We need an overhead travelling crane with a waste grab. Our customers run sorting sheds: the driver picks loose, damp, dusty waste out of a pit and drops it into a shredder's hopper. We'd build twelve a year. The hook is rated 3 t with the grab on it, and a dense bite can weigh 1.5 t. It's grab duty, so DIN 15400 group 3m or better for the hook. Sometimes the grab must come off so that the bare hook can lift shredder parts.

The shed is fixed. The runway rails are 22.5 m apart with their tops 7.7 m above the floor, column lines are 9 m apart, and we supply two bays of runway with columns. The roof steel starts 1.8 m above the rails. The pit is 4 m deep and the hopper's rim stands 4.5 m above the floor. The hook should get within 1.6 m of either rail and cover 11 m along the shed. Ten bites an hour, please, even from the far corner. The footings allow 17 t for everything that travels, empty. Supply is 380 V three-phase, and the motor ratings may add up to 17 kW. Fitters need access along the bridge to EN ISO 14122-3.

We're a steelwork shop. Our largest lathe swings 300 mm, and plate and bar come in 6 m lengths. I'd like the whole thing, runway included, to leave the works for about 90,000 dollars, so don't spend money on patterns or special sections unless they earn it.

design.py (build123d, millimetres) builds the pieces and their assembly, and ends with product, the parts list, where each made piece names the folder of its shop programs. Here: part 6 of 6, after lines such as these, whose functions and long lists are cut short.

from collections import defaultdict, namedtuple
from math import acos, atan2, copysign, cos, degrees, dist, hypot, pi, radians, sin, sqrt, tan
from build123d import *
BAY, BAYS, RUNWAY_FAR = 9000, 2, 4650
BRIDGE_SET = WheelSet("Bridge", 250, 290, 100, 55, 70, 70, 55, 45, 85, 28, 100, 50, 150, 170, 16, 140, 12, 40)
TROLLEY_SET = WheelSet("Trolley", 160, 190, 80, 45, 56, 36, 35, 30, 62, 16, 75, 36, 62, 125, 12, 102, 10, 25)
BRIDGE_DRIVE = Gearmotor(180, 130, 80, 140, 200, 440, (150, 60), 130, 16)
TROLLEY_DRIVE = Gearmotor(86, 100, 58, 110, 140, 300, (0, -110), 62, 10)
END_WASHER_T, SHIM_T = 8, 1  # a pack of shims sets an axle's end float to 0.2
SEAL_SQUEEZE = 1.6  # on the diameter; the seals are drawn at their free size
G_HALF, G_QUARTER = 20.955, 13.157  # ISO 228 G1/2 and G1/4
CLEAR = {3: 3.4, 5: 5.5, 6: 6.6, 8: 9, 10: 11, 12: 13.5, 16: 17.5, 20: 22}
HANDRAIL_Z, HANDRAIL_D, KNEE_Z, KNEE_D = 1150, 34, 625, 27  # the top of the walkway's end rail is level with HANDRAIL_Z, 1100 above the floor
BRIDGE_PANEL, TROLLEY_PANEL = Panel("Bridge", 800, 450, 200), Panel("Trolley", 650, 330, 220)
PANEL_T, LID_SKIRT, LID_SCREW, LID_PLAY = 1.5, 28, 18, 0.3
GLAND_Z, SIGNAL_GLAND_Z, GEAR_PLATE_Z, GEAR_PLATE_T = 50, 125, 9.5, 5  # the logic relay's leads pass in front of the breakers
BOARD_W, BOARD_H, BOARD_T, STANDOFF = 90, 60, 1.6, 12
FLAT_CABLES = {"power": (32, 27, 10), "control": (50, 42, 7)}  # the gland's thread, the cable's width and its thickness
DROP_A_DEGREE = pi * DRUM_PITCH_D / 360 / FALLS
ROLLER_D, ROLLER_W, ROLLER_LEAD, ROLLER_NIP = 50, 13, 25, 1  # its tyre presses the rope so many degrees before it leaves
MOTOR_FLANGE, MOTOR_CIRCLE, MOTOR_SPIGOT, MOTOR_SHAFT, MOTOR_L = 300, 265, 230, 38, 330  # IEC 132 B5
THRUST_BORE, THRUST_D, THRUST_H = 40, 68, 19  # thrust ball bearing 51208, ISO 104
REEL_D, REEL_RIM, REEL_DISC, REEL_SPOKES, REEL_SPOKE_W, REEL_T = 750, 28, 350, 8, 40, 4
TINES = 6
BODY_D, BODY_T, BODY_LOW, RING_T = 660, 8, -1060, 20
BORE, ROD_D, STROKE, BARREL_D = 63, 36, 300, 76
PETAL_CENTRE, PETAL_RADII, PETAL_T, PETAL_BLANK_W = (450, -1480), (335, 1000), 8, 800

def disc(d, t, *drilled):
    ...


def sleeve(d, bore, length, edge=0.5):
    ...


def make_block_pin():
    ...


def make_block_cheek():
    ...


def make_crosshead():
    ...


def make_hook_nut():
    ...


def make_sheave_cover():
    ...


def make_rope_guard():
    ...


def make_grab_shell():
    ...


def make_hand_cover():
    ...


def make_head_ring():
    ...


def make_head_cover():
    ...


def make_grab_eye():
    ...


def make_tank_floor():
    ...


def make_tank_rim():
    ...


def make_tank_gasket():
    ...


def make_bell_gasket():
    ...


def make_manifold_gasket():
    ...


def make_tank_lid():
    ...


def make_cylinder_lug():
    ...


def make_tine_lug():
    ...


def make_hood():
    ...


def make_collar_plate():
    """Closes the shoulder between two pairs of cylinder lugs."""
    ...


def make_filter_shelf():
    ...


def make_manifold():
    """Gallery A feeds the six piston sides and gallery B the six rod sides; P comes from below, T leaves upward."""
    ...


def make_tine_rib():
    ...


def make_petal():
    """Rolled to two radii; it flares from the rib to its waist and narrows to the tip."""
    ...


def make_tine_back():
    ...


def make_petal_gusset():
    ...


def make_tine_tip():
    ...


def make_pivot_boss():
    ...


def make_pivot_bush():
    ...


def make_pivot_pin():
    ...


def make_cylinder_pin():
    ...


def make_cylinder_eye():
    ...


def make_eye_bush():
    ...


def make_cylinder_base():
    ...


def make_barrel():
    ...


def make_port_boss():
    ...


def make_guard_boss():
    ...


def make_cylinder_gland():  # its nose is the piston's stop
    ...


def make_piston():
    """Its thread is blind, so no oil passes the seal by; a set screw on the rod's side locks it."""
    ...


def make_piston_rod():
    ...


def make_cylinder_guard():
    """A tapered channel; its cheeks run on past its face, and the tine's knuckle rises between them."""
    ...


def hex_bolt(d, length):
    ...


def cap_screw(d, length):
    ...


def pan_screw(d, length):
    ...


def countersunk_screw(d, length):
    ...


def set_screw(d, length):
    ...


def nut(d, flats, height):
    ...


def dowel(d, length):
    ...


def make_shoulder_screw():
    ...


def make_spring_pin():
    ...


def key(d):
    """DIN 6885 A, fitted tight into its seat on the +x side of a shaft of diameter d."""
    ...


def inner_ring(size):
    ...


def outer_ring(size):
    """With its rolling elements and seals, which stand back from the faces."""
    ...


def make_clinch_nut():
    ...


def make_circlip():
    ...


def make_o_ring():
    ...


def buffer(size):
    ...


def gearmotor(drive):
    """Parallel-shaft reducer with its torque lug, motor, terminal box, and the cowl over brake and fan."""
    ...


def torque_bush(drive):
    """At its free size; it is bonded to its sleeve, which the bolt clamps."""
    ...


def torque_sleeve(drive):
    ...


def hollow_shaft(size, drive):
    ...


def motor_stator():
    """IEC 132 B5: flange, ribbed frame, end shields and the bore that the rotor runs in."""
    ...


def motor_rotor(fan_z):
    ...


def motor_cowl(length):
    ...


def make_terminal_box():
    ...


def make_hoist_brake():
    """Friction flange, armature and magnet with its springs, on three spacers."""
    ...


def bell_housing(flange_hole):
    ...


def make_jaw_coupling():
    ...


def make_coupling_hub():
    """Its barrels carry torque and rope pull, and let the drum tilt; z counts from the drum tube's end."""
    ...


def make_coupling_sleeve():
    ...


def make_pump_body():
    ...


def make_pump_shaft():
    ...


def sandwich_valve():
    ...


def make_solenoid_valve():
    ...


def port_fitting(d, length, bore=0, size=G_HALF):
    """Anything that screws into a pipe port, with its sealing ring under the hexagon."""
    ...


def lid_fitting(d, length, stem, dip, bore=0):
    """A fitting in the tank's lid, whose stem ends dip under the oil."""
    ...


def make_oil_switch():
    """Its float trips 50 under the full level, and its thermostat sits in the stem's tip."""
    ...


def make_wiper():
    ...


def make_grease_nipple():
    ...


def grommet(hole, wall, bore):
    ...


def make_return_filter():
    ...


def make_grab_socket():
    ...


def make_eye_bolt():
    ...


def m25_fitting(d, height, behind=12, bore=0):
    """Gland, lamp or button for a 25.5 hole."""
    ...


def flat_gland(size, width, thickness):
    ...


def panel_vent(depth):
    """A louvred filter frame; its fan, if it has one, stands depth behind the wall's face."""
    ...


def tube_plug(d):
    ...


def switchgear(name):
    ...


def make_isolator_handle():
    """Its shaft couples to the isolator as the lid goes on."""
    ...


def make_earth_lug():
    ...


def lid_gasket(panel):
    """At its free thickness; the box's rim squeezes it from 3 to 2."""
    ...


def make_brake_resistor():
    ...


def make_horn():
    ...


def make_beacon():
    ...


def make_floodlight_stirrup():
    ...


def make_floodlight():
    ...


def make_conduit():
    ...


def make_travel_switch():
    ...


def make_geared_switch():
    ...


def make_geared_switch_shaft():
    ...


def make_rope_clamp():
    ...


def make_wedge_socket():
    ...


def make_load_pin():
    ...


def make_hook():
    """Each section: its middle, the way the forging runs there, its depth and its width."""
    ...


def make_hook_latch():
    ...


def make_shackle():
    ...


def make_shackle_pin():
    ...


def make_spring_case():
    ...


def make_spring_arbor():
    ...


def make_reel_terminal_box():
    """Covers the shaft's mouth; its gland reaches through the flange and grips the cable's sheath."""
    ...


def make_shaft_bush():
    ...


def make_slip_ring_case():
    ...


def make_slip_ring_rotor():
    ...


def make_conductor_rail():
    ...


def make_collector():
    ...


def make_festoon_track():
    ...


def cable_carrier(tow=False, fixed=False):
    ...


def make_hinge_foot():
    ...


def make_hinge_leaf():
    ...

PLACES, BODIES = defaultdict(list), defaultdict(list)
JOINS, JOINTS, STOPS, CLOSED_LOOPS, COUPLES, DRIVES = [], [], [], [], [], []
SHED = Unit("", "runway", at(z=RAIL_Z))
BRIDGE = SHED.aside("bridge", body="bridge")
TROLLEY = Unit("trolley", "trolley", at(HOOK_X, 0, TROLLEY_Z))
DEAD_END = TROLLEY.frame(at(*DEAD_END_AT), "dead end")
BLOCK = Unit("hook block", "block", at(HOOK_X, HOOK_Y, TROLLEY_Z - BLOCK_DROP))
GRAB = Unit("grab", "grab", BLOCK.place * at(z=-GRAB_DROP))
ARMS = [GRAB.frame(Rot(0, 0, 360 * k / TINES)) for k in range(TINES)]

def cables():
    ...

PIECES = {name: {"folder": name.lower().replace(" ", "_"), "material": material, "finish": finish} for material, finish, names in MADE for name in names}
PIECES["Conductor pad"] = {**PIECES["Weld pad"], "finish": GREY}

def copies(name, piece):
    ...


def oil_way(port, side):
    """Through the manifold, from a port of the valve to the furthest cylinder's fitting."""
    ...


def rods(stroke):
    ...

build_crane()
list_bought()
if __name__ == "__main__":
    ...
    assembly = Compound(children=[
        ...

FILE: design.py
        *copies("Crosshead", make_crosshead()),  # Crosshead
        *copies("Hook nut", make_hook_nut()),  # Hook nut
        *copies("Block cheek", make_block_cheek()),  # Block cheek
        *copies("Block pin", make_block_pin()),  # Block pin
        *copies("Sheave cover", make_sheave_cover()),  # Sheave cover
        *copies("Rope guard", make_rope_guard()),  # Rope guard
        *copies("Grab shell", make_grab_shell()),  # Grab shell
        *copies("Tank floor", make_tank_floor()),  # Tank floor
        *copies("Tank rim", make_tank_rim()),  # Tank rim
        *copies("Head ring", make_head_ring()),  # Head ring
        *copies("Tine lug", make_tine_lug()),  # Tine lug
        *copies("Cylinder lug", make_cylinder_lug()),  # Cylinder lug
        *copies("Hood", make_hood()),  # Hood
        *copies("Collar plate", make_collar_plate()),  # Collar plate
        *copies("Filter shelf", make_filter_shelf()),  # Filter shelf
        *copies("Tank gasket", make_tank_gasket()),  # Tank gasket
        *copies("Bell gasket", make_bell_gasket()),  # Bell gasket
        *copies("Manifold gasket", make_manifold_gasket()),  # Manifold gasket
        *copies("Tank lid", make_tank_lid()),  # Tank lid
        *copies("Manifold", make_manifold()),  # Manifold
        *copies("Barrel", make_barrel()),  # Barrel
        *copies("Port boss", make_port_boss()),  # Port boss
        *copies("Guard boss", make_guard_boss()),  # Guard boss
        *copies("Cylinder base", make_cylinder_base()),  # Cylinder base
        *copies("Cylinder eye", make_cylinder_eye()),  # Cylinder eye
        *copies("Eye bush", make_eye_bush()),  # Eye bush
        *copies("Piston rod", make_piston_rod()),  # Piston rod
        *copies("Cylinder gland", make_cylinder_gland()),  # Cylinder gland
        *copies("Piston", make_piston()),  # Piston
        *copies("Cylinder pin", make_cylinder_pin()),  # Cylinder pin
        *copies("Petal", make_petal()),  # Petal
        *copies("Tine rib", make_tine_rib()),  # Tine rib
        *copies("Tine back", make_tine_back()),  # Tine back
        *copies("Pivot boss", make_pivot_boss()),  # Pivot boss
        *copies("Petal gusset", make_petal_gusset()),  # Petal gusset
        *copies("Tine tip", make_tine_tip()),  # Tine tip
        *copies("Pivot bush", make_pivot_bush()),  # Pivot bush
        *copies("Pivot pin", make_pivot_pin()),  # Pivot pin
        *copies("Cylinder guard", make_cylinder_guard()),  # Cylinder guard
        *copies("Hand cover", make_hand_cover()),  # Hand cover
        *copies("Head cover", make_head_cover()),  # Head cover
        *copies("Grab eye", make_grab_eye()),  # Grab eye
        *copies("Conductor rail", make_conductor_rail()),  # Conductor rail
        *copies("Bolt M8x25", hex_bolt(8, 25)),  # Bolt M8x25
        *copies("Key 70", key(70)),  # Key 70
        *copies("Bearing 22209 inner", inner_ring("22209")),  # Bearing 22209 inner
        *copies("Bearing 22209 outer", outer_ring("22209")),  # Bearing 22209 outer
        *copies("Bridge shims", sleeve(84.8, 65, SHIM_T, 0)),  # Bridge shims
        *copies("Bolt M12x30", hex_bolt(12, 30)),  # Bolt M12x30
        *copies("Key 40", key(40)),  # Key 40
        *copies("Bridge gearmotor", gearmotor(BRIDGE_DRIVE)),  # Bridge gearmotor
        *copies("Bridge gearmotor shaft", hollow_shaft(BRIDGE_SET, BRIDGE_DRIVE)),  # Bridge gearmotor shaft
        *copies("Washer M16", sleeve(50, 17, END_WASHER_T, 0)),  # Washer M16
        *copies("Bolt M16x30", hex_bolt(16, 30)),  # Bolt M16x30
        *copies("Bolt M16x40", hex_bolt(16, 40)),  # Bolt M16x40
        *copies("Bridge torque bush", torque_bush(BRIDGE_DRIVE)),  # Bridge torque bush
        *copies("Bridge torque sleeve", torque_sleeve(BRIDGE_DRIVE)),  # Bridge torque sleeve
        *copies("Bolt M16x50", hex_bolt(16, 50)),  # Bolt M16x50
        *copies("Bridge buffer", buffer("Bridge")),  # Bridge buffer
        *copies("Travel switch", make_travel_switch()),  # Travel switch
        *copies("Lock nut M18", nut(18, 24, 4)),  # Lock nut M18
        *copies("Dowel 20x40", dowel(20, 40)),  # Dowel 20x40
        *copies("Bolt M20x40", hex_bolt(20, 40)),  # Bolt M20x40
        *copies("Hinge foot", make_hinge_foot()),  # Hinge foot
        *copies("Hinge leaf", make_hinge_leaf()),  # Hinge leaf
        *copies("Horn", make_horn()),  # Horn
        *copies("Beacon", make_beacon()),  # Beacon
        *copies("Floodlight stirrup", make_floodlight_stirrup()),  # Floodlight stirrup
        *copies("Floodlight", make_floodlight()),  # Floodlight
        *copies("Conduit", make_conduit()),  # Conduit
        *copies("Screw M6x20", cap_screw(6, 20)),  # Screw M6x20
        *copies("Cable gland", m25_fitting(30, 28, bore=17)),  # Cable gland
        *copies("Lock nut M25", nut(25, 32, 5)),  # Lock nut M25
        *copies("Flat gland M32", flat_gland(*FLAT_CABLES["power"])),  # Flat gland M32
        *copies("Lock nut M32", nut(32, 38, 5)),  # Lock nut M32
        *copies("Flat gland M50", flat_gland(*FLAT_CABLES["control"])),  # Flat gland M50
        *copies("Lock nut M50", nut(50, 57, 5)),  # Lock nut M50
        *copies("Knee rail plug", tube_plug(KNEE_D)),  # Knee rail plug
        *copies("Handrail plug", tube_plug(HANDRAIL_D)),  # Handrail plug
        *copies("Festoon track", make_festoon_track()),  # Festoon track
        *copies("Cable carrier", cable_carrier()),  # Cable carrier
        *copies("Festoon end clamp", cable_carrier(fixed=True)),  # Festoon end clamp
        *copies("Bolt M8x50", hex_bolt(8, 50)),  # Bolt M8x50
        *copies("Clinch nut", make_clinch_nut()),  # Clinch nut
        *copies("Earth stud", disc(6, 12)),  # Earth stud
        *copies("Earth lug", make_earth_lug()),  # Earth lug
        *copies("Nut M6", nut(6, 10, 5.2)),  # Nut M6
        *copies("Bridge lid gasket", lid_gasket(BRIDGE_PANEL)),  # Bridge lid gasket
        *copies("Stop button", m25_fitting(40, 30, 30)),  # Stop button
        *copies("Isolator handle", make_isolator_handle()),  # Isolator handle
        *copies("Plate spacer", sleeve(18, 8.5, GEAR_PLATE_Z - PANEL_T, 0)),  # Plate spacer
        *copies("Breaker bank", switchgear("Breaker bank")),  # Breaker bank
        *copies("Screw M5x10", pan_screw(5, 10)),  # Screw M5x10
        *copies("Transformer", switchgear("Transformer")),  # Transformer
        *copies("Main contactor", switchgear("Main contactor")),  # Main contactor
        *copies("Bridge inverter", switchgear("Bridge inverter")),  # Bridge inverter
        *copies("Radio receiver", switchgear("Radio receiver")),  # Radio receiver
        *copies("Isolator", switchgear("Isolator")),  # Isolator
        *copies("Outlet grille", panel_vent(PANEL_T)),  # Outlet grille
        *copies("Screw M5x12", pan_screw(5, 12)),  # Screw M5x12
        *copies("Filter fan", panel_vent(40)),  # Filter fan
        *copies("Screw M5x8", pan_screw(5, 8)),  # Screw M5x8
        *copies("Collector", make_collector()),  # Collector
        *copies("Bolt M10x30", hex_bolt(10, 30)),  # Bolt M10x30
        *copies("Key 36", key(36)),  # Key 36
        *copies("Bearing 6206 inner", inner_ring("6206")),  # Bearing 6206 inner
        *copies("Bearing 6206 outer", outer_ring("6206")),  # Bearing 6206 outer
        *copies("Trolley shims", sleeve(61.8, 50, SHIM_T, 0)),  # Trolley shims
        *copies("Bolt M10x25", hex_bolt(10, 25)),  # Bolt M10x25
        *copies("Key 25", key(25)),  # Key 25
        *copies("Trolley gearmotor", gearmotor(TROLLEY_DRIVE)),  # Trolley gearmotor
        *copies("Trolley gearmotor shaft", hollow_shaft(TROLLEY_SET, TROLLEY_DRIVE)),  # Trolley gearmotor shaft
        *copies("Washer M10", sleeve(30, 10.5, END_WASHER_T, 0)),  # Washer M10
        *copies("Trolley torque bush", torque_bush(TROLLEY_DRIVE)),  # Trolley torque bush
        *copies("Trolley torque sleeve", torque_sleeve(TROLLEY_DRIVE)),  # Trolley torque sleeve
        *copies("Bolt M10x45", hex_bolt(10, 45)),  # Bolt M10x45
        *copies("Trolley buffer", buffer("Trolley")),  # Trolley buffer
        *copies("Bearing 6307 inner", inner_ring("6307")),  # Bearing 6307 inner
        *copies("Bearing 6307 outer", outer_ring("6307")),  # Bearing 6307 outer
        *copies("Circlip", make_circlip()),  # Circlip
        *copies("Bolt M10x20", hex_bolt(10, 20)),  # Bolt M10x20
        *copies("Wedge socket", make_wedge_socket()),  # Wedge socket
        *copies("Load pin", make_load_pin()),  # Load pin
        *copies("Brake resistor", make_brake_resistor()),  # Brake resistor
        *copies("Screw M6x16", cap_screw(6, 16)),  # Screw M6x16
        *copies("Bearing 6210 inner", inner_ring("6210")),  # Bearing 6210 inner
        *copies("Bearing 6210 outer", outer_ring("6210")),  # Bearing 6210 outer
        *copies("Key 60", key(60)),  # Key 60
        *copies("Key 38", key(38)),  # Key 38
        *copies("Key 42", key(42)),  # Key 42
        *copies("Dowel 12x30", dowel(12, 30)),  # Dowel 12x30
        *copies("Screw M8x80", cap_screw(8, 80)),  # Screw M8x80
        *copies("Oil plug", port_fitting(0, 0)),  # Oil plug
        *copies("Vent plug", port_fitting(16, 20)),  # Vent plug
        *copies("Output seal", sleeve(72.2, 50 - SEAL_SQUEEZE, 8)),  # Output seal
        *copies("Input seal", sleeve(47.2, 30 - SEAL_SQUEEZE, 7)),  # Input seal
        *copies("Key 48", key(48)),  # Key 48
        *copies("Key 28", key(28)),  # Key 28
        *copies("Screw M12x30", countersunk_screw(12, 30)),  # Screw M12x30
        *copies("Coupling hub", make_coupling_hub()),  # Coupling hub
        *copies("Coupling washer", sleeve(65, 17, END_WASHER_T, 0)),  # Coupling washer
        *copies("Coupling sleeve", make_coupling_sleeve()),  # Coupling sleeve
        *copies("Rope clamp", make_rope_clamp()),  # Rope clamp
        *copies("Pressure roller", sleeve(ROLLER_D, 10.2, ROLLER_W)),  # Pressure roller
        *copies("Shoulder screw", make_shoulder_screw()),  # Shoulder screw
        *copies("Bolt M12x35", hex_bolt(12, 35)),  # Bolt M12x35
        *copies("Geared switch", make_geared_switch()),  # Geared switch
        *copies("Geared switch shaft", make_geared_switch_shaft()),  # Geared switch shaft
        *copies("Washer M12", sleeve(24, 13, 2.5, 0)),  # Washer M12
        *copies("Hoist bell housing", bell_housing(12)),  # Hoist bell housing
        *copies("Jaw coupling", make_jaw_coupling()),  # Jaw coupling
        *copies("Hoist motor stator", motor_stator()),  # Hoist motor stator
        *copies("Hoist motor rotor", motor_rotor(MOTOR_L + 78)),  # Hoist motor rotor
        *copies("Hoist brake", make_hoist_brake()),  # Hoist brake
        *copies("Hoist motor cowl", motor_cowl(120)),  # Hoist motor cowl
        *copies("Hoist terminal box", make_terminal_box()),  # Hoist terminal box
        *copies("Hoist brake disc", sleeve(150, 30, 12)),  # Hoist brake disc
        *copies("Set screw M8x10", set_screw(8, 10)),  # Set screw M8x10
        *copies("Reel grommet", grommet(30, REEL_T, 20)),  # Reel grommet
        *copies("Shaft bush", make_shaft_bush()),  # Shaft bush
        *copies("Reel terminal box", make_reel_terminal_box()),  # Reel terminal box
        *copies("Reel spring case", make_spring_case()),  # Reel spring case
        *copies("Reel spring arbor", make_spring_arbor()),  # Reel spring arbor
        *copies("Bolt M10x60", hex_bolt(10, 60)),  # Bolt M10x60
        *copies("Slip ring case", make_slip_ring_case()),  # Slip ring case
        *copies("Slip ring rotor", make_slip_ring_rotor()),  # Slip ring rotor
        *copies("Trolley lid gasket", lid_gasket(TROLLEY_PANEL)),  # Trolley lid gasket
        *copies("Warning lamp", m25_fitting(80, 40)),  # Warning lamp
        *copies("Hoist inverter", switchgear("Hoist inverter")),  # Hoist inverter
        *copies("Trolley inverter", switchgear("Trolley inverter")),  # Trolley inverter
        *copies("Grab starter", switchgear("Grab starter")),  # Grab starter
        *copies("Power supply", switchgear("Power supply")),  # Power supply
        *copies("Branch breakers", switchgear("Branch breakers")),  # Branch breakers
        *copies("Logic relay", switchgear("Logic relay")),  # Logic relay
        *copies("Standoff", sleeve(4.2, 3, STANDOFF, 0)),  # Standoff
        *copies("Screw M3x6", pan_screw(3, 6)),  # Screw M3x6
        *copies("Tow clamp", cable_carrier(tow=True)),  # Tow clamp
        *copies("Hook", make_hook()),  # Hook
        *copies("Thrust bearing seat", sleeve(THRUST_D, THRUST_BORE + 0.4, THRUST_H / 2)),  # Thrust bearing seat
        *copies("Thrust bearing race", sleeve(THRUST_D, THRUST_BORE, THRUST_H / 2)),  # Thrust bearing race
        *copies("Spring pin", make_spring_pin()),  # Spring pin
        *copies("Shackle", make_shackle()),  # Shackle
        *copies("Hook latch", make_hook_latch()),  # Hook latch
        *copies("Hose grommet", grommet(40, BODY_T, 30)),  # Hose grommet
        *copies("Pump body", make_pump_body()),  # Pump body
        *copies("Pump shaft", make_pump_shaft()),  # Pump shaft
        *copies("Pump bell housing", bell_housing(CLEAR[12])),  # Pump bell housing
        *copies("Grab motor stator", motor_stator()),  # Grab motor stator
        *copies("Grab motor rotor", motor_rotor(MOTOR_L + 10)),  # Grab motor rotor
        *copies("Grab motor cowl", motor_cowl(55)),  # Grab motor cowl
        *copies("Grab terminal box", make_terminal_box()),  # Grab terminal box
        *copies("Bolt M12x45", hex_bolt(12, 45)),  # Bolt M12x45
        *copies("Relief valve", sandwich_valve()),  # Relief valve
        *copies("Load holding valve", sandwich_valve()),  # Load holding valve
        *copies("Solenoid valve", make_solenoid_valve()),  # Solenoid valve
        *copies("Valve screw", cap_screw(5, 130)),  # Valve screw
        *copies("Cylinder fitting", port_fitting(15, 22, 5, G_QUARTER)),  # Cylinder fitting
        *copies("Hose fitting", port_fitting(24, 22, 12)),  # Hose fitting
        *copies("Breather", lid_fitting(46, 55, 5, 60)),  # Breather
        *copies("Oil switch", make_oil_switch()),  # Oil switch
        *copies("Return pipe", lid_fitting(24, 22, 16, 130, 12)),  # Return pipe
        *copies("Rod seal", sleeve(44, ROD_D - SEAL_SQUEEZE, 6)),  # Rod seal
        *copies("Wiper", make_wiper()),  # Wiper
        *copies("O ring", make_o_ring()),  # O ring
        *copies("Set screw M6x10", set_screw(6, 10)),  # Set screw M6x10
        *copies("Piston seal", sleeve(BORE + SEAL_SQUEEZE, 52, 6.5)),  # Piston seal
        *copies("Grease nipple", make_grease_nipple()),  # Grease nipple
        *copies("Bolt M12x20", hex_bolt(12, 20)),  # Bolt M12x20
        *copies("Return filter", make_return_filter()),  # Return filter
        *copies("Bolt M8x20", hex_bolt(8, 20)),  # Bolt M8x20
        *copies("Bolt M8x12", hex_bolt(8, 12)),  # Bolt M8x12
        *copies("Grab socket", make_grab_socket()),  # Grab socket
        *copies("Eye bolt", make_eye_bolt()),  # Eye bolt
        *copies("Shackle pin", make_shackle_pin()),  # Shackle pin
        *copies("Shackle nut", nut(24, 36, 21.5)),  # Shackle nut
    ])

    product = {
        "name": "3 t overhead crane with a waste grab",
        "yearly": 12,
        "pieces": PIECES,
        "bodies": BODIES,
        # Welds are MAG, but for the girders' four long seams, which are submerged-arc. Bolts are 8.8; they, the shoulder screw and the set screws get thread-locker.
        "joins": JOINS,
        "joints": JOINTS,
        "stops": STOPS,
        "loops": CLOSED_LOOPS,
        "couples": COUPLES,
        "drives": DRIVES,
        "tools": [{"on": "Tank floor-1", "at": GRAB.point(0, 0, PETAL_CENTRE[1]), "payload_kg": 1500}],  # 3 t less the grab
        # 380 V three-phase with earth, fused at 40 A: conductor rail, collector, "supply" (4 x 6 mm2), isolator, breakers, main contactor.
        #   Bridge inverter, 9.5 A, on the 16 A breaker: "left motor" and "right motor" (7 x 1.5: 3.6 A each, with their brakes);
        #     its own 24 V feeds the four "travel" switches, a slow-down and a stop input for each direction.
        #   Festoon "power" (flat, 4 x 6), on the 32 A breaker, feeds the branch breakers in the trolley's panel:
        #     20 A, hoist inverter: "hoist" (4 x 2.5 + 4 x 1: motor 11.5 A, brake, thermistors); its overload output lights the lamp;
        #       "resistor" (5 x 1.5) takes the 3.4 kW that a full load gives back on its way down, and its thermal switch stops the hoist;
        #     10 A, trolley inverter: "near motor" and "far motor" (7 x 1.5: 1.1 A each, with their brakes);
        #     20 A curve D with earth-leakage trip, grab starter: "grab" (4 x 2.5 + 6 x 1), slip ring, reel cable, socket, pump motor 15 A;
        #     6 A, power supply.
        #   Every power cable carries an earth core to its motor's frame; each panel's box and lid has a stud and a wire of its own.
        # 48 V, 3.3 A, from the transformer: radio receiver, panel fan, and "horn" (4 x 1), which goes on to the floodlight.
        #   The stop button and the radio's stop relay lie in series with the main contactor's coil: all drives stop, and all brakes close.
        # 24 V, 5 A, from the power supply: panel fan, logic relay with "height" (geared switch), "load" (load pin: overload and slack rope),
        #   the four "travel" switches and the oil switch. Festoon "control" (flat, 12 x 1.5) takes this 24 V to the radio's potential-free
        #   contacts and brings the commands back. The valve board drives the two 1.25 A coils of the solenoid valve through "grab";
        #   the pump starts unloaded, and the logic relay stops it when the tines have been still for 10 s. The motors' fans sit on their shafts.
        "cables": cables(),
        "order": SHED.steps,
        # At the works the bridge is bolted up and squared, and the empty gear case is screwed to its stand:
        # their dowel holes are then reamed through both pieces, and each pair is marked and stays together
        "tolerances": {"together": [["Girder end plate", "Joint pad"], ["Gear stand", "Gear case"]]},
        "show": [{"move": {"bridge": -3000, "trolley": 3000, "pump rotor": 1440, **rods(-STROKE)}, "seconds": 1.5},
                 {"move": {"drum": 4200 / DROP_A_DEGREE}, "seconds": 1.5},
                 {"move": {"pump rotor": 2880, **rods(0)}, "seconds": 1},
                 {"move": {"drum": 0, "swivel": 10}, "seconds": 1.5},
                 {"move": {"bridge": 0, "trolley": 0, "sway": -2}, "seconds": 1.5},
                 {"move": {"sway": 0, "pump rotor": 4320, **rods(-STROKE)}, "seconds": 1}],
        "stands": False,
        "mounted": [f"Column base-{k + 1}" for k in range(2 * BAYS + 2)],
        "carries": [{"on": [f"Petal-{k + 1}" for k in range(TINES)], "newtons": 14700}],
        "spec": {"grams": 23500000,  # an estimate: 15 t of crane, 5 t of runway and 3.5 t of columns
                 "volts": 380, "watts": 17000,
                 "loads": [{"in": "Barrel-1", "bar": 160}],
                 "flows": [oil_way("A", -1), oil_way("B", 1)]},
    }
